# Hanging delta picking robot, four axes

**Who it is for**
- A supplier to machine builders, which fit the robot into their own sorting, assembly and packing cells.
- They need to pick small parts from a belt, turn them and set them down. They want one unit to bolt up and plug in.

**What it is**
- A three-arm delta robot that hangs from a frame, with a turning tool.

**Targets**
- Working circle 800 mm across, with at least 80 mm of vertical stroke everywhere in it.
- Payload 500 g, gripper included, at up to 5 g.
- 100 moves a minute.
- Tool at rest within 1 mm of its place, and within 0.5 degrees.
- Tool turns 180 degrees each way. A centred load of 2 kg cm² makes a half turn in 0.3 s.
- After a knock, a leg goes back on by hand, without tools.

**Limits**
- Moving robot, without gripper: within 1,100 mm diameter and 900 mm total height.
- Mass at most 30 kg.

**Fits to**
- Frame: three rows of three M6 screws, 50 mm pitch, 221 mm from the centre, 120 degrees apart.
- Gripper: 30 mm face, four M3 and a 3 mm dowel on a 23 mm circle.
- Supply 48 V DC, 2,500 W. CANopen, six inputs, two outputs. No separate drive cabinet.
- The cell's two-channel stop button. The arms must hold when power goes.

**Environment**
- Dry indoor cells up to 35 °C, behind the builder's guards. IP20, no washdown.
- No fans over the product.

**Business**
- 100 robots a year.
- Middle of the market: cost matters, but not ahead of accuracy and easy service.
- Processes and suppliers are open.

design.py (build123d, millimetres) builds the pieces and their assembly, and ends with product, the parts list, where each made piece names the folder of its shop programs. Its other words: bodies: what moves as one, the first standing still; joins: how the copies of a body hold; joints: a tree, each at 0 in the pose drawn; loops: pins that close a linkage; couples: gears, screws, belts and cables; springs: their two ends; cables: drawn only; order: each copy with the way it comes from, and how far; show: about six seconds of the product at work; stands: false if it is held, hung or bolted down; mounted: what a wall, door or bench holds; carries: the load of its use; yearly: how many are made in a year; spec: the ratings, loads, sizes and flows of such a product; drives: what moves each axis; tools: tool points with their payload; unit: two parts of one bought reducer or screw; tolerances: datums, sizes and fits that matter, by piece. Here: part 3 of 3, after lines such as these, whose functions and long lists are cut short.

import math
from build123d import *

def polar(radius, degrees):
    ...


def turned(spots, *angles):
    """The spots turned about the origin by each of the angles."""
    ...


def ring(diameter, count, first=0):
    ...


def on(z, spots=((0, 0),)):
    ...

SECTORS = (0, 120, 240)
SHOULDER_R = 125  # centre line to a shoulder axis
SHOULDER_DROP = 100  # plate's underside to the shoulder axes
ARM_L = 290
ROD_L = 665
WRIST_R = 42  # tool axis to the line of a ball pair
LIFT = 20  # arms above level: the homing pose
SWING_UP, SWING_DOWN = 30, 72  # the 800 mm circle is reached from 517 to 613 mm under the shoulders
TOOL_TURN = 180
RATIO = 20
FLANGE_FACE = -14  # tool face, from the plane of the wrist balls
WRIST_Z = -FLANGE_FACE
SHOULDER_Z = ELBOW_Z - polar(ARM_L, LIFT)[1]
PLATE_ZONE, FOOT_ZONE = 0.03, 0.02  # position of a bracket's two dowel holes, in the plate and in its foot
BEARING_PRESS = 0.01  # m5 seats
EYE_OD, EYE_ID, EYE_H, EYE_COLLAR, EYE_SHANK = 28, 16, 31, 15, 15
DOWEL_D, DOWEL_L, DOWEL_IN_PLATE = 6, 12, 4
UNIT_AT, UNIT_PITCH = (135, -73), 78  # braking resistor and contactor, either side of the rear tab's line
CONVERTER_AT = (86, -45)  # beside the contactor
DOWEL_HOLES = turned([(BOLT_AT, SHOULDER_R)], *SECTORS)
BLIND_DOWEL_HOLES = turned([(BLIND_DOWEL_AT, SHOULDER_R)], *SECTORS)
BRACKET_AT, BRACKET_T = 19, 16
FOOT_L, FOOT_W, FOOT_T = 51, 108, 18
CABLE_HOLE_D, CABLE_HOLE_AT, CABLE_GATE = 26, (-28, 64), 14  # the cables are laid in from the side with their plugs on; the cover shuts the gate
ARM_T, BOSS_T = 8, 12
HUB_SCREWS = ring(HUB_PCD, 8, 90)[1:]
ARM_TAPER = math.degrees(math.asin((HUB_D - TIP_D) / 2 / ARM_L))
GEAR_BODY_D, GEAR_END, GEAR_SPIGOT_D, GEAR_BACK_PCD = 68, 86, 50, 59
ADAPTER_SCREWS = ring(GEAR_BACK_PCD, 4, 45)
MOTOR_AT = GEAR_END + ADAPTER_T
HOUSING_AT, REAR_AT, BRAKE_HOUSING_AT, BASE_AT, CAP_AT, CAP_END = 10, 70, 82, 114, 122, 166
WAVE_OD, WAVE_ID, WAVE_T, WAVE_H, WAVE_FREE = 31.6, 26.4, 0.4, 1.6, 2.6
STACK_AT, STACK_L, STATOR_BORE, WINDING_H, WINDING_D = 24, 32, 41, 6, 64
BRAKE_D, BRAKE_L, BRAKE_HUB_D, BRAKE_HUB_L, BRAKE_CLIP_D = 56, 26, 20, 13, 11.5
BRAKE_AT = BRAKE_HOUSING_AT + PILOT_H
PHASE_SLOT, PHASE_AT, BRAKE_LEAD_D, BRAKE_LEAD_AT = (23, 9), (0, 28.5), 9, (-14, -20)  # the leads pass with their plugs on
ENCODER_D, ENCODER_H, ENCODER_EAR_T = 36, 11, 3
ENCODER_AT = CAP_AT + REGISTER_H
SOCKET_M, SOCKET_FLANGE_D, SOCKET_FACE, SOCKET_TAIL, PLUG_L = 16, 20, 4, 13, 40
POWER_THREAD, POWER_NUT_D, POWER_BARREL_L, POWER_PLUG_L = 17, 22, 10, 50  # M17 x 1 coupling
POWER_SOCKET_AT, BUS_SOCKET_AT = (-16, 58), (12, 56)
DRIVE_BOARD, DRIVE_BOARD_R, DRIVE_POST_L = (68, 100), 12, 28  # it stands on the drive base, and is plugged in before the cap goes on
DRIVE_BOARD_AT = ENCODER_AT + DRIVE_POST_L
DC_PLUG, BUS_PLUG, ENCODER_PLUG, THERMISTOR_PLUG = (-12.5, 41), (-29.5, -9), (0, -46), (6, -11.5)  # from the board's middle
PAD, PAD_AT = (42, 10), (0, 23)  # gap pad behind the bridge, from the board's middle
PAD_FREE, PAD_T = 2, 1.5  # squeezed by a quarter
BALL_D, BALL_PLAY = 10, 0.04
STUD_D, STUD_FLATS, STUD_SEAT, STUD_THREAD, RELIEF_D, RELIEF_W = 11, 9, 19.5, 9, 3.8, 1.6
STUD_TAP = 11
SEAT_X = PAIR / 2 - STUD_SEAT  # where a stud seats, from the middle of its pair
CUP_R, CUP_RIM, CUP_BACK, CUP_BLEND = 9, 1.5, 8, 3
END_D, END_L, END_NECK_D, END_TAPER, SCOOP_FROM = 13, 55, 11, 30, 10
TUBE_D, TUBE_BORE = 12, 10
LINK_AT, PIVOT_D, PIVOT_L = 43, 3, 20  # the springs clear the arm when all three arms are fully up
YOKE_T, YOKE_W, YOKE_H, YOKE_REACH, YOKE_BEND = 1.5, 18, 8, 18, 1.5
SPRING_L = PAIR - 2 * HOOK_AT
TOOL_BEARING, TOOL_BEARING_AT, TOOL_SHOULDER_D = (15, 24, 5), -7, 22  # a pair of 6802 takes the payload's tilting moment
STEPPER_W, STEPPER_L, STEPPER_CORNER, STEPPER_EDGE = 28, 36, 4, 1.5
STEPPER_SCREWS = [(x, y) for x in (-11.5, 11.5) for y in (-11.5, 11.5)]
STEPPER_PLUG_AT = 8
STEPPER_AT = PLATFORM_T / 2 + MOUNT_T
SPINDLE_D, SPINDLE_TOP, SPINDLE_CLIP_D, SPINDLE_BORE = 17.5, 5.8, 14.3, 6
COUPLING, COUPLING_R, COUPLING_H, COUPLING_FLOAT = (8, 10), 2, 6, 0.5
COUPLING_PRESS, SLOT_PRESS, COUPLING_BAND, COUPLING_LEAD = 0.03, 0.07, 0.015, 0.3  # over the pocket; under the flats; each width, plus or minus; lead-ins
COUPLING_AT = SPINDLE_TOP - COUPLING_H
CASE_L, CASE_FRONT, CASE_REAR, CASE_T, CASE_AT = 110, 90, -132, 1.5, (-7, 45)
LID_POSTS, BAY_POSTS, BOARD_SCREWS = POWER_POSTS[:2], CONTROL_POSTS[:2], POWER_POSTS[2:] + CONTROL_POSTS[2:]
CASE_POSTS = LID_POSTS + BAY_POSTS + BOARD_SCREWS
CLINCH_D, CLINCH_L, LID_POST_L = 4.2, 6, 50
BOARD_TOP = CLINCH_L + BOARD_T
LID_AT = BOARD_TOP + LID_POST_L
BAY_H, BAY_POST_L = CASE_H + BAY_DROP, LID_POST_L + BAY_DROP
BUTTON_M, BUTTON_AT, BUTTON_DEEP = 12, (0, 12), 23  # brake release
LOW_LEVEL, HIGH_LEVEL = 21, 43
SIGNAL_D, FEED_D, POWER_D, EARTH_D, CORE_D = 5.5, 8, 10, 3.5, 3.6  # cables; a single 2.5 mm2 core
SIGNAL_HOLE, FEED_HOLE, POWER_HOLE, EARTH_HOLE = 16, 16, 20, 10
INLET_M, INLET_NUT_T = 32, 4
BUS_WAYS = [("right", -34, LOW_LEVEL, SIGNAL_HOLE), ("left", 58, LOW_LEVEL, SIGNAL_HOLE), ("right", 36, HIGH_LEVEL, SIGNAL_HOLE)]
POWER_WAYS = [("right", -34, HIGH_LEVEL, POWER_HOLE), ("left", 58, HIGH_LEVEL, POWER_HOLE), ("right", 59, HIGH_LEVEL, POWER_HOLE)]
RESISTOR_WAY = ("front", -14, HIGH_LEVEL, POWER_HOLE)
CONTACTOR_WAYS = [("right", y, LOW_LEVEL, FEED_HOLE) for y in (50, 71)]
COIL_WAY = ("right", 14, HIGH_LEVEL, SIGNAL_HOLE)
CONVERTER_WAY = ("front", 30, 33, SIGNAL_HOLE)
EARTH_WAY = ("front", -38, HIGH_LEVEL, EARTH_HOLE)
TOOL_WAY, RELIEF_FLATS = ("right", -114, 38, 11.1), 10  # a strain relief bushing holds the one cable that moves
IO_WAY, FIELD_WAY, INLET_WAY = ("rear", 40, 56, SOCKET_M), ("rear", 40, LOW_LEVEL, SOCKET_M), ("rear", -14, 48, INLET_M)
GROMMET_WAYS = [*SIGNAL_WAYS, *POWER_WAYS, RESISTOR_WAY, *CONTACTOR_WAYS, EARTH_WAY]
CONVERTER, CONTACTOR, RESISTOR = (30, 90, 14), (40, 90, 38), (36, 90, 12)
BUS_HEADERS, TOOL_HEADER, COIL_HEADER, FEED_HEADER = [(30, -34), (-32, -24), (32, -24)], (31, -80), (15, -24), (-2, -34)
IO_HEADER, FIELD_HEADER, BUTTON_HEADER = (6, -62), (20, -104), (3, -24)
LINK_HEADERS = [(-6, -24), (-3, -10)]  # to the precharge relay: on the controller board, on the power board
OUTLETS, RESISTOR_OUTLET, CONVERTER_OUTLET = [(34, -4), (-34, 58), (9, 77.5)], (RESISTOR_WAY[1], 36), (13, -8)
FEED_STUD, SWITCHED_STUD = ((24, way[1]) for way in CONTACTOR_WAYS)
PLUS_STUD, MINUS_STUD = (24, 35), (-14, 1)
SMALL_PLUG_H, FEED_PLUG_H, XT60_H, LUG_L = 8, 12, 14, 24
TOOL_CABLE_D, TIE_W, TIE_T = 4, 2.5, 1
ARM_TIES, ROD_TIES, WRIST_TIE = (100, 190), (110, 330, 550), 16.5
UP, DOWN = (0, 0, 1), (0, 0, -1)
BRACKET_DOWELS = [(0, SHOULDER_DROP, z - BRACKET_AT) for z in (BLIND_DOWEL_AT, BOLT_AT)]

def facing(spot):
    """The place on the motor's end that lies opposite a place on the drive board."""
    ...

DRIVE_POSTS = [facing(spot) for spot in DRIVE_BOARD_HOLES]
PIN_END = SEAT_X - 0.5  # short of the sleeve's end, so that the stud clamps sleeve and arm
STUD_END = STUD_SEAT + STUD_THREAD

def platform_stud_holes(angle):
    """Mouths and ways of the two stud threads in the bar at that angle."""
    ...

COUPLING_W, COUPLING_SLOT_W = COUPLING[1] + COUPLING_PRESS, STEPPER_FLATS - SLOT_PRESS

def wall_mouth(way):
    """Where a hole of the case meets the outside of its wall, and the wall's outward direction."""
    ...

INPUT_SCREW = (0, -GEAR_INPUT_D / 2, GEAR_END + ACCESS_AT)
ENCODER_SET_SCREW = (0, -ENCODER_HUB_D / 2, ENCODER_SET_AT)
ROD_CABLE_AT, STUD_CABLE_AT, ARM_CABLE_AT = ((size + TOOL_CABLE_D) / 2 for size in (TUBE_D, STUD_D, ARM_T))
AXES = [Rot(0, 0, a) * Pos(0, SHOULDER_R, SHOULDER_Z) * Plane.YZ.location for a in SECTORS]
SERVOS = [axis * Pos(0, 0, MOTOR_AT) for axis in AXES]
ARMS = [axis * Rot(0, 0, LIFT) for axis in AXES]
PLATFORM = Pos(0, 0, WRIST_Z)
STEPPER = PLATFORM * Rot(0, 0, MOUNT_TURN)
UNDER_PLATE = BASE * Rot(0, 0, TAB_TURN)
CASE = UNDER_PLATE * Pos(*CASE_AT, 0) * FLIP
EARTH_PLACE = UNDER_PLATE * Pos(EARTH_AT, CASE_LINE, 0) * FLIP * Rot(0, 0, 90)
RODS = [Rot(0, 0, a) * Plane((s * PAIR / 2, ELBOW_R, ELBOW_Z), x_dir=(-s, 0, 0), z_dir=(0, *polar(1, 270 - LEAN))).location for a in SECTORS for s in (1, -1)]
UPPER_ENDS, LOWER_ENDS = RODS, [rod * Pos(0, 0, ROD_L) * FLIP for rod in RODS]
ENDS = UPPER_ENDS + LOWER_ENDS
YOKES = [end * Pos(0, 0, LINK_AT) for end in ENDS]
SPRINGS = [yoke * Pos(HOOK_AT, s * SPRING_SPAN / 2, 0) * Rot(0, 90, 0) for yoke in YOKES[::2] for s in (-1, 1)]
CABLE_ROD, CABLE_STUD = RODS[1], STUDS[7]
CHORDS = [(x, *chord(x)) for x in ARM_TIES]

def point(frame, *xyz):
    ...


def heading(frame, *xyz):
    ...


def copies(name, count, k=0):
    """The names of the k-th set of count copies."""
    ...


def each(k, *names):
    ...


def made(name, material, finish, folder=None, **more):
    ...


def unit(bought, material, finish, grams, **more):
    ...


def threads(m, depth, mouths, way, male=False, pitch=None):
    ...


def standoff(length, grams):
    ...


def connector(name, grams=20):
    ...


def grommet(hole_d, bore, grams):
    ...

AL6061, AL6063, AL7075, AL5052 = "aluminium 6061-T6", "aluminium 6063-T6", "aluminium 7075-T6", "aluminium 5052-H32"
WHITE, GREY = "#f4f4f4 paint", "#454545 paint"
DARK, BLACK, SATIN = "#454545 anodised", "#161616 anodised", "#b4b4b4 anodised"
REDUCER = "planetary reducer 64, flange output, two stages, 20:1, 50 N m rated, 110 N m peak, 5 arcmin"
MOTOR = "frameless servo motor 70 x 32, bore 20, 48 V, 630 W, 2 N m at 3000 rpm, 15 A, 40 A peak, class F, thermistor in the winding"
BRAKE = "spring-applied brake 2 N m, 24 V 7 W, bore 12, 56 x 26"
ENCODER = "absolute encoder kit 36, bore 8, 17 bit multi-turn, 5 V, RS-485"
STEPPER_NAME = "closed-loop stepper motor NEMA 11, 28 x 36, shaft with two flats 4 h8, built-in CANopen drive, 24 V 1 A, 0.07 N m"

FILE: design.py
STUD_SCREW = threads(5, STUD_THREAD - RELIEF_W, on(STUD_END), DOWN, True)
UNIT_THREADS = threads(4, 9, on(0, ring(UNIT_PITCH, 2, 90)), UP)
TIE = unit("cable tie 2.5 x 100", "PA6", "black plastic", 0.25, flexible=True)

PIECES = {
    **made("Base plate", AL6061, WHITE),
    **made("Cable clamp", AL6061, "aluminium"),
    **made("Drive bracket", AL6061, DARK),
    **made("Stop block", AL6061, DARK),
    **made("Stop buffer", "rubber NBR", "black rubber"),  # 85 Shore A

    **made("Drive cover", "ABS", "#f4f4f4 plastic"),
    **made("Name plate", AL5052, WHITE),
    **made("Motor adapter", AL6061, BLACK),
    **made("Front shield", AL6061, "aluminium"),
    **made("Stator housing", AL6063, BLACK),
    **made("Rear shield", AL6061, "aluminium"),
    **made("Brake housing", AL6063, BLACK),
    **made("Drive base", AL6061, "aluminium"),
    **made("Drive cap", AL6061, BLACK),
    **made("Motor shaft", "alloy steel 42CrMo4", "steel"),
    **made("Drive board", "FR4", "blue"),
    **made("Upper arm", AL7075, SATIN),
    **made("Elbow pin", AL7075, BLACK, threads=threads(5, STUD_TAP, on(-SEAT_X), UP) + threads(5, STUD_TAP, on(PIN_END), DOWN)),
    **made("Elbow sleeve", AL7075, BLACK),
    # Elbow studs, upper yokes and upper springs are black-oxidised after the steps that they share with the bright ones
    **made("Elbow stud", "stainless steel 420", "blackened steel", folder="ball_stud", threads=STUD_SCREW),
    **made("Wrist stud", "stainless steel 420", "stainless steel", folder="ball_stud", threads=STUD_SCREW),
    **made("Upper rod end", AL7075, BLACK, folder="rod_end"),
    **made("Lower rod end", AL7075, SATIN, folder="rod_end"),
    **made("Cup liner", "acetal (POM)", "white plastic"),
    **made("Upper yoke", "stainless steel 304", "blackened steel", folder="spring_yoke"),
    **made("Lower yoke", "stainless steel 304", "stainless steel", folder="spring_yoke"),
    **made("Upper spring", "spring steel", "blackened steel", folder="link_spring"),
    **made("Lower spring", "spring steel", "bright steel", folder="link_spring"),
    **made("Platform", AL7075, SATIN, threads=[t for a in SECTORS for mouths, way in platform_stud_holes(a) for t in threads(5, STUD_TAP, mouths, way)]),
    **made("Motor mount", AL6061, SATIN),
    **made("Tool flange", AL7075, BLACK),
    **made("Coupling block", "acetal (POM)", "white plastic"),
    **made("Controller case", AL5052, GREY),
    **made("Controller lid", AL5052, GREY),
    **made("Controller board", "FR4", "green"),
    **made("Power board", "FR4", "green"),
    "Reducer housing": unit(REDUCER, "steel", "blackened steel", 900, threads=threads(4, 10, on(GEAR_END, ADAPTER_SCREWS), DOWN)),
    "Reducer output": unit(REDUCER, "steel", "blackened steel", 650, threads=threads(5, 12, on(BOSS_T / 2, HUB_SCREWS), UP)),
    "Reducer input": unit(REDUCER, "steel", "steel", 120, threads=threads(5, 8, [INPUT_SCREW], (0, 1, 0))),
    "Stator stack": unit(MOTOR, "laminated silicon steel with the copper in its slots", "steel", 560),
    "Stator windings": unit(MOTOR, "copper, potted", "copper", 140),
    "Magnet rotor": unit(MOTOR, "steel ring with neodymium magnets", "nickel", 250),
    "Brake body": unit(BRAKE, "mild steel S235", "zinc steel", 340),
    "Brake rotor": unit(BRAKE, "steel hub, disc with linings", "black linings", 35),
    "Encoder reader": unit(ENCODER, "PBT-GF30", "black plastic", 18),
    "Encoder disc": unit(ENCODER, "aluminium hub, code disc", "aluminium", 4, threads=threads(3, 3, [ENCODER_SET_SCREW], (0, 1, 0))),
    "Stepper body": unit(STEPPER_NAME, "steel and aluminium", "#a0a0a0 paint", 130, threads=threads(2.5, 3.5, on(0, STEPPER_SCREWS), UP)),
    "Stepper shaft": unit(STEPPER_NAME, "stainless steel 303", "ground steel", 6),
    "Converter": unit("DC-DC converter 48 V to 24 V, 100 W, potted on a base plate", "aluminium", "aluminium", 90),
    "Contactor": unit("safety contactor 60 V DC 150 A, two contacts in series, mirror contact, finger-safe terminals, coil 24 V 4 W", "PBT-GF30 V0", "black plastic", 260, threads=UNIT_THREADS),
    "Braking resistor": unit("flat braking resistor 0.82 ohm, 150 W on a heat sink, 4 kW for 0.1 s", "aluminium", "aluminium", 100, threads=UNIT_THREADS),
    "Release button": unit("panel push button 12 mm, momentary, flush, 2 A", "stainless steel 304", "stainless steel", 8, threads=threads(BUTTON_M, 12, on(0), DOWN, True, 1)),
    "Button nut": unit("panel nut M12 x 1", "brass, nickel plated", "nickel", 1.4, threads=threads(BUTTON_M, 3, on(0), UP, pitch=1)),
    "Power socket": unit("circular power connector M17, keyed, 2 x 2 pins of 26 A, panel thread M16 x 1.5, 63 V, 52 A", "brass, nickel plated", "nickel", 30,
                         threads=threads(SOCKET_M, SOCKET_TAIL, on(0), DOWN, True) + threads(POWER_THREAD, POWER_BARREL_L, on(SOCKET_FACE + POWER_BARREL_L), DOWN, True, 1)),
    "Bus socket": connector("circular connector M12 A, keyed, 8 pins, panel, 30 V, 2 A"),
    "Signal socket": connector("circular connector M12 A, keyed, 12 pins, panel, 30 V, 1.5 A"),
    "Power plug": unit("circular power plug M17, keyed, 2 x 2 pins of 26 A, 63 V, 52 A", "brass and PA66", "nickel", 50, threads=threads(POWER_THREAD, POWER_BARREL_L - 1, on(1), UP, pitch=1)),
    "Bus plug": unit("circular plug M12 A, keyed, 8 pins, 30 V, 2 A", "TPU and brass", "black plastic", 18, threads=threads(12, 8, on(0), DOWN, True, 1)),
    "Power inlet": unit("circular power connector M40, keyed, 2 x 2 pins of 70 A and earth, panel thread M32 x 1.5, 63 V, 140 A", "brass, nickel plated", "nickel", 170, threads=threads(INLET_M, SOCKET_TAIL, on(0), DOWN, True, 1.5)),
    "Socket nut": unit("panel nut M16 x 1.5", "brass, nickel plated", "nickel", 2.8, threads=threads(SOCKET_M, 3, on(0), UP)),
    "Inlet nut": unit("panel nut M32 x 1.5", "brass, nickel plated", "nickel", 11, threads=threads(INLET_M, INLET_NUT_T, on(0), UP, pitch=1.5)),
    "Signal grommet": grommet(SIGNAL_HOLE, SIGNAL_D, 1.4),
    "Power grommet": grommet(POWER_HOLE, POWER_D, 1.9),
    "Feed grommet": grommet(FEED_HOLE, FEED_D, 1.3),
    "Earth grommet": grommet(EARTH_HOLE, EARTH_D, 0.6),
    "Strain relief": unit("strain relief bushing, hole 11.1 x 10, round cord 4", "PA6", "black plastic", 1.2),
    "Drive standoff": standoff(DRIVE_POST_L, 6.2),
    "Lid standoff": standoff(LID_POST_L, 11),
    "Bay standoff": standoff(BAY_POST_L, 14),
    "Earth terminal": unit("ring terminal M3, 2.5 mm2", "copper, tinned", "tin", 0.7),
    "Inner arm tie": TIE,
    "Outer arm tie": TIE,
    "Rod tie": TIE,
    "Wrist tie": TIE,
    "Gap pad": unit(f"soft thermal gap pad {PAD[0]} x {PAD[1]} x {PAD_FREE}, 3 W/mK, one face self-adhesive", "silicone", "grey rubber", 2.5),
    "Rod tube": unit(f"carbon fibre tube {TUBE_D} x {TUBE_BORE}, {ROD_L - 2 * END_L} long", "carbon fibre", "#121212 plastic", 30),  # glossy epoxy over the weave
    "Pivot bush": unit("slit clip bush 3 x 4.5 x 3, flange 7.5, for 1.5 mm sheet", "acetal (POM)", "white plastic", 0.07),
    "Pivot pin": unit("hardened dowel pin 3 m6 x 20, steel, ISO 8734", "hardened steel", "ground steel", 1.1),
    "Lifting eye": unit("eye bolt M6, 28 mm ring, 75 kg, stainless, painted", "stainless steel 304", "#e6e6e6 paint", 24, threads=threads(6, EYE_SHANK, on(0), DOWN, True)),
    "Lock washer": unit("spring lock washer M8, DIN 7980, square section, 8.1 x 12.7 x 2", "zinc steel", "zinc steel", 1),
    "Shaft seal": unit("rotary shaft seal 17 x 30 x 7, type A, nbr", "rubber", "black rubber", 7.4),
    "Wave washer": unit(f"wave spring washer for a 32 mm bearing, 31.6 x 26.4 x 0.4, {WAVE_FREE} free, 50 N at {WAVE_H}", "spring steel", "bright steel", 0.74, flexible=True),
    "Drive key": unit("feather key 5 x 5 x 20, round ends", "steel C45", "bright steel", 3.7),
    "Brake key": unit("feather key 4 x 4 x 10, round ends", "steel C45", "bright steel", 1.1),
    "Brake circlip": unit("shaft circlip DIN 471 12 x 1, groove 11.5 x 1.1", "spring steel", "blackened spring steel", 0.5, flexible=True),
    "Bearing circlip": unit("bore circlip DIN 472 for 32, 1.2 thick", "spring steel", "blackened spring steel", 2.1, flexible=True),
    "Front circlip": unit("bore circlip DIN 472 35 x 1.5, groove 37 x 1.6", "spring steel", "blackened spring steel", 3.2, flexible=True),
    "Shaft circlip": unit("shaft circlip DIN 471 17 x 1, groove 16.2 x 1.1", "spring steel", "blackened spring steel", 0.8, flexible=True),
    "Tool circlip": unit("shaft circlip DIN 471 15 x 1, groove 14.3 x 1.1", "spring steel", "blackened spring steel", 0.7, flexible=True),
    "Bracket bolt": {"bought": "ISO4762 M8x25", "finish": "zinc steel"},
    "Cover screw": {"bought": "ISO7380 M4x10", "finish": "stainless steel"},
    "Unit screw": {"bought": "ISO7380 M4x16", "finish": "stainless steel"},
    "Mount screw": {"bought": "ISO10642 M2.5x8", "finish": "stainless steel"},
    "Clamp screw": {"bought": "ISO4762 M4x12", "finish": "zinc steel"},
    "Hub screw": {"bought": "ISO4762 M5x16", "finish": "blackened steel"},
    "Hub dowel": {"bought": "ISO2338 5x12", "finish": "blackened steel"},
    **{f"{place} bearing {part}": {"bought": f"BEARING {size}"} for place, size in (("Front", 6003), ("Rear", 6002), ("Tool", 6802)) for part in ("inner", "outer")},
    **{name: {"bought": standard} for name, standard in {
        "Eye nut": "ISO4032 M6", "Bracket dowel": "ISO2338 6x12", "Bracket washer": "ISO7089 M8", "Block screw": "ISO4762 M5x25",
        "Reducer screw": "ISO4762 M4x14", "Adapter screw": "ISO4762 M4x16", "Motor screw": "ISO4762 M5x20", "Front shield screw": "ISO4762 M4x14",
        "Rear shield screw": "ISO4762 M4x16", "Brake screw": "ISO4762 M3x30", "Drive base screw": "ISO4762 M4x45", "Encoder screw": "ISO4762 M3x10",
        "Drive board screw": "ISO4762 M3x6", "Drive cap screw": "ISO4762 M4x45", "Encoder set screw": "ISO4026 M3x3", "Input set screw": "ISO4026 M5x8",
        "Stepper screw": "ISO10642 M2.5x6", "Case screw": "ISO7380 M3x6", "Converter screw": "ISO7380 M3x6", "Board screw": "ISO7380 M3x6",
        "Lid screw": "ISO7380 M3x6", "Earth screw": "ISO7380 M3x8", "Clinch standoff": "STANDOFF M3x6"}.items()},
}

# Rods are counted 0 to 5, two to an arm; their ends 0 to 5 at the elbows and 6 to 11 at the wrists.
ROD_NAMES = [f"{k}{side}" for k in (1, 2, 3) for side in "ab"]
LINK_NAMES = [f"{level} link {k}" for level in ("upper", "lower") for k in (1, 2, 3)]
END_COPIES = copies("Upper rod end", 6) + copies("Lower rod end", 6)
YOKE_COPIES = copies("Upper yoke", 6) + copies("Lower yoke", 6)
SPRING_COPIES = copies("Upper spring", 6) + copies("Lower spring", 6)
TIE_COPIES = ["Inner arm tie-1", "Outer arm tie-1"]
GROMMET_COPIES = copies("Signal grommet", 5) + copies("Power grommet", 4) + copies("Feed grommet", 2) + ["Earth grommet-1"]

BODIES = {
    "base": ["Base plate-1"],
    **{f"arm {k + 1}": each(k, "Upper arm", "Reducer output", "Hub dowel", "Elbow pin", "Elbow sleeve") + copies("Hub screw", 7, k) + copies("Elbow stud", 2, k) + TIE_COPIES * (k == 0) for k in range(3)},
    **{f"rotor {k + 1}": each(k, "Motor shaft", "Magnet rotor", "Drive key", "Brake key", "Brake rotor", "Brake circlip", "Shaft circlip", "Encoder disc", "Encoder set screw", "Front bearing inner", "Rear bearing inner", "Reducer input", "Input set screw") for k in range(3)},
    **{f"rod {name}": each(i, "Rod tube", "Upper rod end", "Lower rod end", "Cup liner", "Pivot pin") + each(i + 6, "Cup liner", "Pivot pin") + copies("Rod tie", 3) * (i == 1) for i, name in enumerate(ROD_NAMES)},
    **{name: YOKE_COPIES[2 * i:2 * i + 2] + SPRING_COPIES[2 * i:2 * i + 2] + copies("Pivot bush", 4, i) for i, name in enumerate(LINK_NAMES)},
    "platform": each(0, "Platform", "Motor mount", "Stepper body", "Wrist tie") + copies("Tool bearing outer", 2) + copies("Wrist stud", 6) + copies("Mount screw", 4) + copies("Stepper screw", 4),
    "tool": each(0, "Tool flange", "Tool circlip", "Coupling block", "Stepper shaft") + copies("Tool bearing inner", 2),
}

# Ball studs, set screws and the screws of arms, reducers, servos and platform go in with threadlocker, which no join names
JOINS = [
    *[each(k, a, b) + [how] for k in range(3) for a, b, how in (
        ("Stator stack", "Stator housing", "press"), ("Magnet rotor", "Motor shaft", "glue"), ("Shaft seal", "Front shield", "press"),
        ("Front bearing inner", "Motor shaft", "press"), ("Rear bearing inner", "Motor shaft", "press"),
        ("Hub dowel", "Upper arm", "press"), ("Gap pad", "Drive cap", "glue"), ("Name plate", "Drive cover", "glue"))],
    *[[dowel, f"Drive bracket-{k + 1}", "press"] for k in range(3) for dowel in copies("Bracket dowel", 2, k)],
    *[[end, f"Rod tube-{i % 6 + 1}", "glue"] for i, end in enumerate(END_COPIES)],
    *[[f"{part}-{i + 1}", end, how] for i, end in enumerate(END_COPIES) for part, how in (("Cup liner", "press"), ("Pivot pin", "press"))],
    *[[bush, yoke_copy, "snap"] for i, yoke_copy in enumerate(YOKE_COPIES) for bush in copies("Pivot bush", 2, i)],
    *[[post, "Controller case-1", "press"] for post in copies("Clinch standoff", len(CASE_POSTS))],  # self-clinching: the sheet flows into a groove of the shank
    *[[name, "Controller case-1", "snap"] for name in [*GROMMET_COPIES, "Strain relief-1"]],
    *[[tie, "Upper arm-1", "tie"] for tie in TIE_COPIES],
    *[[tie, "Rod tube-2", "tie"] for tie in copies("Rod tie", 3)],
    ["Wrist tie-1", "Wrist stud-2", "tie"],
    *[[inner, "Tool flange-1", "press"] for inner in copies("Tool bearing inner", 2)],
]

# The seats take the rods' loads; the springs keep the cups on their balls with 42 N, so that a blow from the side throws a rod off; no ball joint is captive
JOINTS = [
    *[{"name": f"shoulder {k + 1}", "type": "hinge", "on": "base", "moves": f"arm {k + 1}", "at": point(axis, 0, 0, 0), "axis": heading(axis, *UP), "range": [-SWING_DOWN - LIFT, SWING_UP - LIFT]} for k, axis in enumerate(AXES)],
    *[{"name": f"motor {k + 1}", "type": "hinge", "on": "base", "moves": f"rotor {k + 1}", "at": point(servo, 0, 0, STACK_AT), "axis": heading(servo, *UP)} for k, servo in enumerate(SERVOS)],
    *[{"name": f"elbow {name}", "type": "ball", "on": f"arm {i // 2 + 1}", "moves": f"rod {name}", "at": point(RODS[i], 0, 0, 0), "axis": heading(AXES[i // 2], *UP)} for i, name in enumerate(ROD_NAMES)],
    *[{"name": f"{name} pivot", "type": "hinge", "on": f"rod {ROD_NAMES[2 * i % 6]}", "moves": name, "at": point(YOKES[2 * i], 0, 0, 0), "axis": heading(YOKES[2 * i], 0, 1, 0)} for i, name in enumerate(LINK_NAMES)],
    {"name": "wrist 1a", "type": "ball", "on": "rod 1a", "moves": "platform", "at": point(LOWER_ENDS[0], 0, 0, 0), "axis": heading(AXES[0], *UP)},
    {"name": "tool turn", "type": "hinge", "on": "platform", "moves": "tool", "at": point(PLATFORM, 0, 0, 0), "axis": list(UP), "range": [-TOOL_TURN, TOOL_TURN]},
]

LOOPS = [
    *[{"between": [f"rod {name}", "platform"], "type": "ball", "at": point(LOWER_ENDS[i], 0, 0, 0), "axis": heading(AXES[i // 2], *UP)} for i, name in enumerate(ROD_NAMES) if i],
    *[{"between": [name, f"rod {ROD_NAMES[(2 * i + 1) % 6]}"], "at": point(YOKES[2 * i + 1], 0, s * YOKE_W / 2, 0), "axis": heading(YOKES[2 * i + 1], 0, 1, 0)} for i, name in enumerate(LINK_NAMES) for s in (-1, 1)],
]


def step(names, way=None, travel=40):
    return {"put": names, **({"from": list(way), "travel": travel} if way else {})}


def group(name, *steps):
    return {"group": name, "steps": list(steps)}


def drive_order(k):
    """One shoulder drive, built on its bracket and bolted under the plate."""
    rear, front, n = heading(AXES[k], *UP), heading(AXES[k], *DOWN), k + 1
    return [
        group(f"rotor {n}", step(each(k, "Motor shaft")), step(each(k, "Magnet rotor"), rear, 120)),
        group(f"front shield {n}", step(each(k, "Front shield")), step(each(k, "Front bearing inner", "Front bearing outer"), rear), step(each(k, "Front circlip"), rear)),
        group(f"rear shield {n}", step(each(k, "Rear shield")), step(each(k, "Wave washer"), front), step(each(k, "Rear bearing inner", "Rear bearing outer"), front), step(each(k, "Bearing circlip"), front)),
        group(f"servo {n}", step(each(k, "Stator housing")), step(each(k, "Stator stack", "Stator windings"), rear, 70), step([f"@front shield {n}"], front), step(copies("Front shield screw", 4, k), front),
              step([f"@rotor {n}"], rear, 120), step(each(k, "Shaft circlip"), front, 50), step([f"@rear shield {n}"], rear, 80), step(copies("Rear shield screw", 4, k), rear, 80), step(each(k, "Brake key"), UP, 50),
              step(each(k, "Shaft seal"), front), step(each(k, "Drive key"), UP, 50), step(each(k, "Brake body", "Brake rotor"), rear, 60), step(copies("Brake screw", 3, k), rear, 60),
              step(each(k, "Brake circlip"), rear)),
        group(f"drive base {n}", step(each(k, "Drive base")), step(each(k, "Power socket", "Bus socket"), front)),
        group(f"drive cap {n}", step(each(k, "Drive cap")), step(each(k, "Gap pad"), front)),
        group(f"drive {n}", step(each(k, "Drive bracket")), step(copies("Bracket dowel", 2, k), UP, 20), step(each(k, "Reducer housing", "Reducer output", "Reducer input"), rear, 80),
              step(copies("Reducer screw", 8, k), rear, 80), step(each(k, "Motor adapter"), rear), step(copies("Adapter screw", 4, k), rear),
              step([f"@servo {n}"], rear), step(copies("Motor screw", 4, k), rear, 150), step(each(k, "Input set screw"), DOWN, 60),
              step(each(k, "Brake housing"), rear, 60), step([f"@drive base {n}"], rear),
              step(copies("Drive base screw", 4, k), rear, 70), step(each(k, "Encoder reader", "Encoder disc"), rear), step(copies("Encoder screw", 2, k), rear), step(each(k, "Encoder set screw"), DOWN),
              step(copies("Drive standoff", len(DRIVE_POSTS), k), rear), step(each(k, "Drive board"), rear), step(copies("Drive board screw", len(DRIVE_POSTS), k), rear),
              step([f"@drive cap {n}"], rear), step(copies("Drive cap screw", 4, k), rear, 60)),
        # The drive is offered up clear of the controller, takes its two cables through the bracket's gate, and then goes in and onto its dowels.
        {"put": [f"@drive {n}"], "path": [[10 * v for v in DOWN], [30 * v for v in heading(AXES[k], 1, 0, 0)], [60 * v for v in DOWN]]},
        step(copies("Bracket washer", 2, k), UP), step(copies("Lock washer", 2, k), UP), step(copies("Bracket bolt", 2, k), UP, 70),
        {"put": each(k, "Power plug", "Bus plug"), "path": [[15 * v for v in front], [150 * v for v in heading(AXES[k], 1, 0, 0)]]},
        group(f"stop {n}", step(each(k, "Stop block")), step(each(k, "Stop buffer"), UP)), step([f"@stop {n}"], DOWN, 20), step(copies("Block screw", 2, k), DOWN, 150),
    ]


def cover_order(k):
    out, inward, screws = heading(AXES[k], 1, 0, 0), heading(AXES[k], -1, 0, 0), copies("Cover screw", 5, k)
    return [step(each(k, "Drive cover"), heading(AXES[k], *UP), 300), step(screws[:2], inward, 14), step(screws[2:], out, 14), step(each(k, "Name plate"), out)]


def rod_copies(i):
    """All that belongs to one rod."""
    return BODIES[f"rod {ROD_NAMES[i]}"][:7] + [name for e in (i, i + 6) for name in (YOKE_COPIES[e], *copies("Pivot bush", 2, e))]


def drawn_apart(rods):
    """These rods, drawn off their balls against the springs."""
    return {name: [(BALL_D / 2 + CUP_RIM) * v for v in heading(RODS[i], -1, 0, 0)] for i in rods for name in rod_copies(i)}


def leg_order(k):
    """Two rods get their springs on the bench, are drawn apart to take the arm's balls, and go on the reducer with the arm."""
    rear, front, n, pair = heading(AXES[k], *UP), heading(AXES[k], *DOWN), k + 1, (2 * k, 2 * k + 1)
    return [
        group(f"arm {n}", step(each(k, "Upper arm")), step(each(k, "Hub dowel"), rear, 20), step(each(k, "Elbow pin"), front), step(each(k, "Elbow sleeve"), rear), step(each(2 * k, "Elbow stud"), rear), step(each(2 * k + 1, "Elbow stud"), front)),
        *[s for i in pair for s in rod_order(i)],
        group(f"leg {n}", step([f"@rod {ROD_NAMES[pair[0]]}"]), *[step(SPRING_COPIES[i:i + 2], heading(ENDS[i], 1, 0, 0), 15) for i in (2 * k, 2 * k + 6)], step([f"@rod {ROD_NAMES[pair[1]]}"], front, 15),
              {**step([f"@arm {n}"], heading(RODS[2 * k], *DOWN)), "aside": drawn_apart(pair)}),
        {"put": [f"@leg {n}"], "path": [[12 * v for v in front], [200 * v for v in heading(AXES[k], 1, -1, 0)]]}, step(copies("Hub screw", 7, k), front, 25),
    ]


def rod_order(i):
    """One rod: both ends with liner and yoke, bonded into the tube."""
    steps = []
    for e in (i, i + 6):
        inward, along, across = heading(ENDS[e], 1, 0, 0), heading(ENDS[e], *DOWN), [heading(ENDS[e], 0, s, 0) for s in (-1, 1)]
        steps += [group(f"yoke {e + 1}", step([YOKE_COPIES[e]]), *[step([bush], way, 10) for bush, way in zip(copies("Pivot bush", 2, e), across)]),
                  group(f"end {e + 1}", step([END_COPIES[e]]), step(each(e, "Cup liner"), inward, 20), step([f"@yoke {e + 1}"], inward, 20), step(each(e, "Pivot pin"), across[0], 30))]
    return [*steps, group(f"rod {ROD_NAMES[i]}", step(each(i, "Rod tube")), *[step([f"@end {e + 1}"], heading(ENDS[e], *DOWN)) for e in (i, i + 6)])]


def outward(way):
    return heading(CASE, *wall_mouth(way)[1])


ORDER = [
    step(["Base plate-1"]), step(copies("Lifting eye", 3), UP), step(copies("Eye nut", 3), DOWN), step(copies("Cable clamp", 2), UP), step(copies("Clamp screw", 4), UP),
    step(["Braking resistor-1", "Contactor-1"], DOWN), step(copies("Unit screw", 4), UP), step(["Converter-1"], DOWN), step(copies("Converter screw", 2), DOWN), step(["Earth terminal-1"], DOWN), step(["Earth screw-1"], DOWN),
    group("case", step(["Controller case-1"]), step(copies("Clinch standoff", len(CASE_POSTS)), UP, 20)),
    group("lid", step(["Controller lid-1"]), step(["Release button-1"], DOWN), step(["Button nut-1"], UP)),
    step(["@case"], DOWN), step(copies("Case screw", 4), DOWN, 80), step(["Controller board-1", "Power board-1"], DOWN, 80), step(copies("Board screw", len(BOARD_SCREWS)), DOWN, 80),
    step(["Inlet nut-1"], DOWN, 60), step(["Power inlet-1"], outward(INLET_WAY), 20), *[s for k in (1, 0) for s in (step(each(k, "Socket nut"), DOWN, 80), step(each(k, "Signal socket"), outward(IO_WAY), 20))],
    *[step([name], outward(way), 10) for name, way in zip(GROMMET_COPIES, GROMMET_WAYS)], step(["Strain relief-1"], outward(TOOL_WAY), 20),
    step(copies("Lid standoff", 2) + copies("Bay standoff", 2), DOWN, 80), step(["@lid"], DOWN), step(copies("Lid screw", 4), DOWN),
    *[s for k in range(3) for s in drive_order(k)],
    *[s for k in range(3) for s in cover_order(k)],
    *[s for k in range(3) for s in leg_order(k)],
    group("stepper", step(["Motor mount-1"]), step(["Stepper body-1", "Stepper shaft-1"], UP), step(copies("Stepper screw", 4), DOWN)),
    group("platform", step(["Platform-1"]), *[step(each(i, "Wrist stud"), heading(end, -1, 0, 0), 11) for i, end in enumerate(LOWER_ENDS)], *[step(each(i, "Tool bearing inner", "Tool bearing outer"), UP) for i in range(2)],
          step(["Tool flange-1"], DOWN), step(["Tool circlip-1"], UP), step(["Coupling block-1"], UP), step(["@stepper"], UP), step(copies("Mount screw", 4), UP, 60)),
    {**step(["@platform"], DOWN), "aside": drawn_apart(range(6))},
    {"put": TIE_COPIES + copies("Rod tie", 3) + ["Wrist tie-1"], "in_place": "tied"},
]


def rounded(corners, radius, body="base"):
    """Points and directions of a cable that is laid round these corners."""
    corners = [Vector(c) for c in corners]
    legs = [(b - a).normalized() for a, b in zip(corners, corners[1:])]
    way = [(corners[0], legs[0])]
    for corner, a, b in zip(corners[1:], legs, legs[1:]):
        half = math.radians(a.get_angle(b)) / 2
        if half < 0.01:
            way.append((corner, a))
            continue
        reach = radius * math.tan(half)
        way += [(corner - a * reach, a), (corner + (b - a).normalized() * radius * (1 / math.cos(half) - 1), (a + b).normalized()), (corner + b * reach, b)]
    way.append((corners[-1], legs[-1]))
    return [[body, [round(v, 2) for v in p], [round(v, 4) for v in d]] for p, d in way]


def cable(d, corners, finish="black rubber", radius=None):
    return {"d": d, "finish": finish, "through": rounded(corners, radius or 3.2 * d)}


def at_wall(way, reach=-4):
    """The place on a hole's line, so far outside the case; a cable's sheath ends just inside."""
    mouth, out = wall_mouth(way)
    return tuple(mouth + out * reach)


def leaving(way, reach):
    return [point(CASE, *at_wall(way)), point(CASE, *at_wall(way, reach))]


def under(along, across, depth):
    return point(UNDER_PLATE, along, across, -depth)


def drive_cable(k, start, d, height, socket, plug_length):
    """From the controller round to the bracket's hole, and along the motor to its plug."""
    axis, x, y = AXES[k], CABLE_HOLE_AT[0], CABLE_HOLE_AT[1] + height
    plug = MOTOR_AT + BASE_AT - SOCKET_FACE - plug_length
    return cable(d, [*start, point(axis, x, y, BRACKET_AT + 4), point(axis, x, y, GEAR_END - 30), point(axis, *socket, plug - 20), point(axis, *socket, plug)], radius=3.05 * d)


POWER_STARTS = [leaving(POWER_WAYS[0], 9), leaving(POWER_WAYS[1], 35), [*leaving(POWER_WAYS[2], 33), under(81, -65, HIGH_LEVEL)]]
BUS_STARTS = [leaving(BUS_WAYS[0], 7), leaving(BUS_WAYS[1], 35), [*leaving(BUS_WAYS[2], 44), under(92, -59, 32)]]


def servo_leads(servo):
    """From the sockets, windings, thermistor, brake and encoder to their plugs on the drive board."""
    plug, tail, windings = DRIVE_BOARD_AT - SMALL_PLUG_H, BASE_AT + SOCKET_TAIL, STACK_AT + STACK_L + WINDING_H
    lane, flat, past_brake, reader = plug - 7.5, DRIVE_BOARD_AT - 4, BRAKE_D / 2 + 2.5, ENCODER_AT + 5
    dc_end = facing((DC_PLUG[0] + 10, DC_PLUG[1]))
    leads = ((CORE_D, [(*POWER_SOCKET_AT, tail), (*POWER_SOCKET_AT, flat), (*dc_end, flat)]),
             (2.3, [(*BUS_SOCKET_AT, tail), (*BUS_SOCKET_AT, lane), (*facing(BUS_PLUG), lane), (*facing(BUS_PLUG), plug)]),
             (CORE_D, [(0, past_brake, windings), (0, past_brake, DRIVE_BOARD_AT - XT60_H)]),
             (1.5, [(-5, past_brake, windings), (-5, past_brake, BASE_AT), (-5, ENCODER_D / 2 + 2, lane + 1), (*facing(THERMISTOR_PLUG), lane + 1), (*facing(THERMISTOR_PLUG), plug)]),
             (2.3, [(*BRAKE_LEAD_AT, BRAKE_AT + BRAKE_L), (*BRAKE_LEAD_AT, plug)]),
             (2.3, [(0, -ENCODER_D / 2, reader), (*facing(ENCODER_PLUG), reader), (*facing(ENCODER_PLUG), plug)]))
    return [cable(d, [point(servo, *corner) for corner in corners]) for d, corners in leads]


def rising(spot, height, level):
    """From a socket toward the lid, to the level at which its lead runs."""
    return [(*spot, BOARD_TOP + height), (*spot, level)]


def inlet_core(stud, side, *between):
    """From the inlet's tail to the lug on a stud."""
    x, y, depth = at_wall(INLET_WAY, -SOCKET_TAIL)
    return [(x + side, y, depth), (x + side, y + 12, depth), *between, (stud[0], stud[1] - LUG_L, LOW_LEVEL), (*stud, LOW_LEVEL)]


def case_leads():
    """Inside the controller, from each plug and lug to its way out."""
    low, middle, wires = LOW_LEVEL + 4, LOW_LEVEL + 13, 2.3
    earth_pin, lane = tuple(Vector(at_wall(INLET_WAY, -SOCKET_TAIL)) - Vector(10, 0, 0)), CONVERTER_WAY[1:3]
    leads = [
        (FEED_D, inlet_core(PLUS_STUD, 7, (-7, -40, HIGH_LEVEL), (8, -10, HIGH_LEVEL)), "red plastic"), (FEED_D, inlet_core(MINUS_STUD, -2, (-16, -70, HIGH_LEVEL)), "black plastic"),
        (EARTH_D, [earth_pin, (earth_pin[0], -105, earth_pin[2]), (EARTH_WAY[1], -70, 50), (EARTH_WAY[1], 60, 50), at_wall(EARTH_WAY, -12), at_wall(EARTH_WAY)], "green plastic"),
        *[(CORE_D, [*rising(spot, XT60_H, HIGH_LEVEL), *[at_wall(way, -21)] * bends, at_wall(way)], "red plastic") for spot, way, bends in zip([*OUTLETS, RESISTOR_OUTLET], [*POWER_WAYS, RESISTOR_WAY], (1, 0, 1, 0))],
        *[(d, corners, "grey plastic") for d, corners in (
            (wires, [*rising(BUS_HEADERS[0], SMALL_PLUG_H, low), at_wall(BUS_WAYS[0], -9), at_wall(BUS_WAYS[0])]),
            (wires, [*rising(BUS_HEADERS[1], SMALL_PLUG_H, low), (-43, 0, low), at_wall(BUS_WAYS[1], -12), at_wall(BUS_WAYS[1])]),
            (wires, [*rising(BUS_HEADERS[2], SMALL_PLUG_H, middle), (43, -12, middle), (43, 12, middle), at_wall(BUS_WAYS[2], -13), at_wall(BUS_WAYS[2])]),
            (wires, [*rising(COIL_HEADER, SMALL_PLUG_H, HIGH_LEVEL), at_wall(COIL_WAY, -28), at_wall(COIL_WAY)]),
            (3, [*rising(FEED_HEADER, FEED_PLUG_H, lane[1]), (9, -27, lane[1]), (12, -17, lane[1]), (lane[0] - 1, -9, lane[1]), (lane[0], 10, lane[1]), at_wall(CONVERTER_WAY, 0)]),
            (3, [*rising(CONVERTER_OUTLET, FEED_PLUG_H, lane[1] - 4), (lane[0], 0, lane[1] - 4), (lane[0], CASE_FRONT - 20, lane[1] - 4), at_wall(CONVERTER_WAY, 0)]),
            (3, [*rising(IO_HEADER, SMALL_PLUG_H, HIGH_LEVEL), at_wall(IO_WAY, -24), at_wall(IO_WAY, -SOCKET_TAIL)]),
            (3, [*rising(FIELD_HEADER, SMALL_PLUG_H, low + 3), at_wall(FIELD_WAY, -21), at_wall(FIELD_WAY, -SOCKET_TAIL)]),
            (2, [*rising(LINK_HEADERS[0], SMALL_PLUG_H, low), *rising(LINK_HEADERS[1], SMALL_PLUG_H, low)[::-1]]),
            (2, [*rising(BUTTON_HEADER, SMALL_PLUG_H, low + 4), (*BUTTON_AT, low + 4), (*BUTTON_AT, LID_AT + CASE_T - BUTTON_DEEP)]))]]
    return [cable(d, [point(CASE, *corner) for corner in corners], finish, 3.05 * d) for d, corners, finish in leads]


def tool_cable():
    """From its plug on the controller board, in along the shoulder's axis, along the rear arm and one of its rods, with a loop at each joint, and over a wrist stud to the stepper."""
    arm, rod, side = ARMS[0], CABLE_ROD, -ARM_CABLE_AT
    run = polar(1, ARM_TAPER)
    plug = STEPPER_AT + STEPPER_PLUG_AT
    inside = [point(CASE, *corner) for corner in (*rising(TOOL_HEADER, SMALL_PLUG_H, TOOL_WAY[2]), at_wall(TOOL_WAY, -24))]
    return {"d": TOOL_CABLE_D, "finish": "black rubber", "through": [
        *rounded([*inside, *leaving(TOOL_WAY, 19), point(AXES[0], 48, 12, -30), point(AXES[0], 32, 0, -66), point(AXES[0], 0, 0, -66), point(AXES[0], 0, 0, -42)], 13),
        ["arm 1", point(arm, 24, -8, -18), heading(arm, 1, -0.3, 0.25)],
        *[["arm 1", point(arm, x, y, side), heading(arm, *run, 0)] for x, y, _ in CHORDS],
        ["arm 1", point(arm, ARM_L - 35, 1, side - 2), heading(arm, 1, 0.25, -0.1)],
        ["arm 1", point(arm, ARM_L - 14, 7, -30), heading(arm, 0, 0.05, -1)],
        ["rod 1b", point(rod, -10, 20, 28), heading(rod, -0.05, -0.1, 1)],
        ["rod 1b", point(rod, -5, 15, LINK_AT + 24), heading(rod, 0.15, -0.15, 1)],
        *[["rod 1b", point(rod, 0, ROD_CABLE_AT, z), heading(rod, *UP)] for z in ROD_TIES],
        ["rod 1b", point(rod, -10, 24, ROD_L - LINK_AT - 12), heading(rod, -0.2, 0.25, 1)],
        ["rod 1b", point(rod, -11, 24, ROD_L - 18), heading(rod, 0.3, -0.3, 1)],
        *rounded([point(CABLE_STUD, 0, STUD_CABLE_AT, WRIST_TIE), point(CABLE_STUD, 0, STUD_CABLE_AT, WRIST_TIE + 6), point(STEPPER, 48, 0, plug), point(STEPPER, STEPPER_W / 2 + 2, 0, plug)], 14, "platform")]}


CONTACTOR_END, CONTACTOR_SIDE = UNIT_AT[1] + CONTACTOR[1] / 2, UNIT_AT[0] - CONTACTOR[0] / 2
RESISTOR_SIDE, CONVERTER_SIDE = RESISTOR[0] / 2 - UNIT_AT[0], CONVERTER_AT[0] - CONVERTER[0] / 2

# Rails
#   48 V, 52 A, 120 A peak: outside supply (2500 W, with its own breaker) > M40 inlet (140 A) > 16 mm2 cores and M6 studs > contactor (150 A) > power board.
#   48 V, 15 A, 40 A peak, to each drive: 40 A fuse > XT60 (60 A) > 2 x 2.5 mm2 a pole > M17 plug (52 A) > XT60 > bridge > MR60 (60 A) > windings.
#   48 V, 2 A:  power board, ahead of the contactor > 5 A fuse > converter and precharge relay.
#   24 V, 4 A:  converter > controller board, where each branch is limited to what its pins bear; a diode and a capacitor keep the processor up while a fuse blows.
#     Drives' logic 0.45 A: 1 A fuse > bus cables (2 A). Release button 0.9 A: 1.5 A fuse. Stop circuit 0.1 A: 0.2 A resettable fuse > second signal socket (1.5 A).
#     Inputs and outputs: electronic fuse of 0.75 A > first signal socket (1.5 A); each output is a switch with its own current and heat limit.
#   24 V behind both safety relays (SAFE24), 0.9 A: 1.5 A fuse > brakes (0.3 A each), first gate enable of each bridge, return of contactor and precharge relay.
#   24 V behind both safety relays (TOOL24), 1 A: electronic fuse of 1.2 A > tool cable > stepper.
#   24 V behind their second contacts (GUARD24), 0.2 A: 0.5 A fuse > contactor coil, precharge relay, second gate enable, return of each brake, enable of TOOL24.
#   12 V, 5 V and 3.3 V are made on the boards that use them.
# Users
#   Shoulder motors: three half bridges on each drive board, by the phase lead. Brakes: a switch on the drive board, by the brake lead.
#     The controller holds each motor to 30 A, 76 N m at the arm, to spare the arms if the tool jams.
#     Each brake's coil, and the contactor's, lets go against a 27 V suppressor diode: a brake closes in about 15 ms.
#   Encoders: RS-485 port of the drive board, by the encoder lead. Drives and stepper: CANopen from the controller board, by bus and tool cables.
#   Winding thermistors: an input of the drive board, by the thermistor lead; another lies at the bridge. A drive lowers its current from 120 C and stops at 140 C.
#     Holding 38 N m makes about 56 W (copper 45, brake 7, bridge 4), 43 K over the room; 120 moves a minute make about 37 W. There is no fan.
#   Braking resistor: the power board's chopper, behind a 20 A fuse, closes at 54 V and burns 3.5 kW, what three arms give back at peak torque.
#     Three arms of 12 J, stopped twice a second, make 72 W, which the base plate takes.
#   Six inputs and two outputs: first signal socket. Field bus and the cell's stop and reset buttons: second signal socket.
#   Stop: each of the button's two contacts holds a force-guided relay, one in its plus and one in its minus lead, so a short between the channels drops both.
#     The controller sees either contact open and brakes the arms on their path with the motors, in 40 ms at most. A capacitor holds each relay for 0.1 s;
#     then either one cuts both SAFE24 and GUARD24, and either of these locks the gates, closes the brakes, and drops contactor, precharge relay and stepper.
#   Reset: the relays hold themselves, and pull in again only by the reset button, through their own break contacts and the contactor's mirror contact.
#   Start: the controller checks that both rails were dead, charges the drives' 1.7 mF through 10 ohm for 0.2 s, and then closes the contactor.
#   Release button, in the lid: each press opens the three brakes for 0.1 s at most, by a core of each bus cable, with the stop button pressed too.
#     The timer's switch on the controller board lies in series with the button, so letting go closes the brakes sooner.
#   Earth: power inlet > earth screw in the base plate.
# The fixed cables have a tie behind each grommet as their relief, which is not drawn
CABLES = [
    *[drive_cable(k, start, POWER_D, -7, POWER_SOCKET_AT, POWER_PLUG_L) for k, start in enumerate(POWER_STARTS)],
    *[drive_cable(k, start, SIGNAL_D, 9, BUS_SOCKET_AT, PLUG_L) for k, start in enumerate(BUS_STARTS)],
    *[lead for servo in SERVOS for lead in servo_leads(servo)],
    tool_cable(),
    *[cable(FEED_D, [point(CASE, *stud, LOW_LEVEL), leaving(way, 16)[1], under(CONTACTOR_SIDE - 14, y, LOW_LEVEL), under(CONTACTOR_SIDE, y, LOW_LEVEL)], "red plastic")
      for stud, way, y in zip((FEED_STUD, SWITCHED_STUD), CONTACTOR_WAYS, (CONTACTOR_END - 10, CONTACTOR_END - 31))],
    cable(SIGNAL_D, [*leaving(COIL_WAY, 12), under(UNIT_AT[0], CONTACTOR_END + 14, 30), under(UNIT_AT[0], CONTACTOR_END, 30)]),
    cable(POWER_D, [*leaving(RESISTOR_WAY, 33), under(RESISTOR_SIDE + 16, UNIT_AT[1] - 5, 6), under(RESISTOR_SIDE, UNIT_AT[1] - 5, 6)]),
    cable(SIGNAL_D, [*leaving(CONVERTER_WAY, 21), under(CONVERTER_SIDE - 12, CONVERTER_AT[1] - 21, 8), under(CONVERTER_SIDE, CONVERTER_AT[1] - 21, 8)]),
    cable(EARTH_D, [*leaving(EARTH_WAY, 18), point(EARTH_PLACE, 45, 0, 2.2), point(EARTH_PLACE, 15, 0, 2.2)], "green plastic"),
    *case_leads(),
]


def arm_angles(x, y, drop):
    """Shoulder values that bring the platform's centre to (x, y), drop below the shoulder axes."""
    values = {}
    for k, a in enumerate(SECTORS):
        (side, out), = turned([(x, y)], -a)
        out += WRIST_R - SHOULDER_R
        reach = math.hypot(out, drop)
        opening = math.acos((ARM_L**2 + reach**2 + side**2 - ROD_L**2) / (2 * ARM_L * reach))
        values[f"shoulder {k + 1}"] = round(math.degrees(opening - math.atan2(drop, out)) - LIFT, 1)
    return values


def dowel_holes(spots, zone):
    return [{"at": list(spot), "position": zone} for spot in spots]


PLATE_DOWELS = on(DOWEL_IN_PLATE / 2, BLIND_DOWEL_HOLES + DOWEL_HOLES)
FOOT_DOWELS = [(x, y - DOWEL_IN_PLATE, z) for x, y, z in BRACKET_DOWELS]
POCKET_MID = COUPLING_AT + COUPLING_H / 2
TOLERANCES = {
    "Base plate": {"datums": [[0, 0, 0], list(PLATE_DOWELS[0]), list(PLATE_DOWELS[1])], "features": dowel_holes(PLATE_DOWELS, PLATE_ZONE)},
    "Drive bracket": {"datums": [[0, SHOULDER_DROP, FOOT_L / 2], [0, 0, BRACKET_T / 2], list(FOOT_DOWELS[0])], "features": dowel_holes(FOOT_DOWELS, FOOT_ZONE)},
    "Coupling block": {"datums": [[(COUPLING[0] + COUPLING_SLOT_W) / 4, 0, 0], [-COUPLING_SLOT_W / 2, 0, COUPLING_H / 2], [0, -COUPLING_W / 2, COUPLING_H / 2]],
                       "features": [{"at": [COUPLING_SLOT_W / 2, 0, COUPLING_H / 2], "place": COUPLING_BAND}, {"at": [0, COUPLING_W / 2, COUPLING_H / 2], "place": COUPLING_BAND}]},
    "Tool flange": {"datums": [[(SPINDLE_D + TOOL_BEARING[0]) / 4, 0, TOOL_BEARING_AT], [(TOOL_BEARING[0] + BEARING_PRESS) / 2, 0, TOOL_BEARING_AT + TOOL_BEARING[2]], [0, -COUPLING[1] / 2, POCKET_MID]],
                    "features": [{"at": [0, COUPLING[1] / 2, POCKET_MID], "place": COUPLING_BAND}]},
}

PICK, PLACE, LOW, HIGH = polar(400, 200), polar(400, 15), 610, 530

product = {
    "name": "Delta picking robot, 800 mm, 500 g",
    "yearly": 100,
    "pieces": PIECES,
    "bodies": BODIES,
    "joins": JOINS,
    "joints": JOINTS,
    "loops": LOOPS,
    "couples": [{"follows": f"motor {k + 1}", "drive": f"shoulder {k + 1}", "ratio": RATIO, "between": each(k, "Reducer input", "Reducer output"), "unit": True} for k in range(3)],
    "drives": [*[{"joint": f"shoulder {k + 1}", "by": each(k, "Stator stack", "Magnet rotor"), "rated": 38, "peak": 100, "speed": 900, "brake": True} for k in range(3)],
               {"joint": "tool turn", "by": ["Stepper body-1", "Stepper shaft-1"], "rated": 0.05, "peak": 0.07, "speed": 1800, "brake": False}],
    "tools": [{"on": "Tool flange-1", "at": point(PLATFORM, 0, 0, FLANGE_FACE), "payload_kg": 0.5}],
    "springs": [{"copy": SPRING_COPIES[i], "from": [LINK_NAMES[i // 2], point(spring, 0, 0, 0)], "to": [LINK_NAMES[i // 2], point(spring, 0, 0, SPRING_L)]} for i, spring in enumerate(SPRINGS)],
    "cables": CABLES,
    "order": ORDER,
    "tolerances": TOLERANCES,
    "show": [{"move": {**arm_angles(*spot, drop), "tool turn": turn}, "seconds": seconds} for spot, drop, turn, seconds in (
        (PICK, HIGH, -90, 0.7), (PICK, LOW, -90, 0.4), (PICK, HIGH, -90, 0.4), (PLACE, HIGH, 120, 0.8), (PLACE, LOW, 120, 0.4), (PLACE, HIGH, 120, 0.4),
        ((0, -250), LOW, 0, 0.6), ((0, -250), HIGH, 0, 0.4), ((0, 0), LOW, -180, 0.6), ((0, 0), HIGH, -180, 0.5), ((0, 0), SHOULDER_Z - WRIST_Z, 0, 0.8))],
    # It hangs from a frame by nine M6 screws, and works behind the guards of its cell: the arms have none of their own.
    "stands": False,
    "mounted": ["Base plate-1"],
    "carries": [{"on": ["Tool flange-1"], "newtons": 5}],
    "spec": {"grams": 26000, "volts": 48, "watts": 2500, "ip": 20,
             "loads": [{"on": "Tool flange-1", "newtons": 30, "way": list(DOWN)}, {"on": "Tool flange-1", "newtons": 25, "way": [1, 0, 0]}, {"joint": "shoulder 1", "newton_metres": 100}]},  # the payload at 5 g, down and sideways; a drive's peak
}
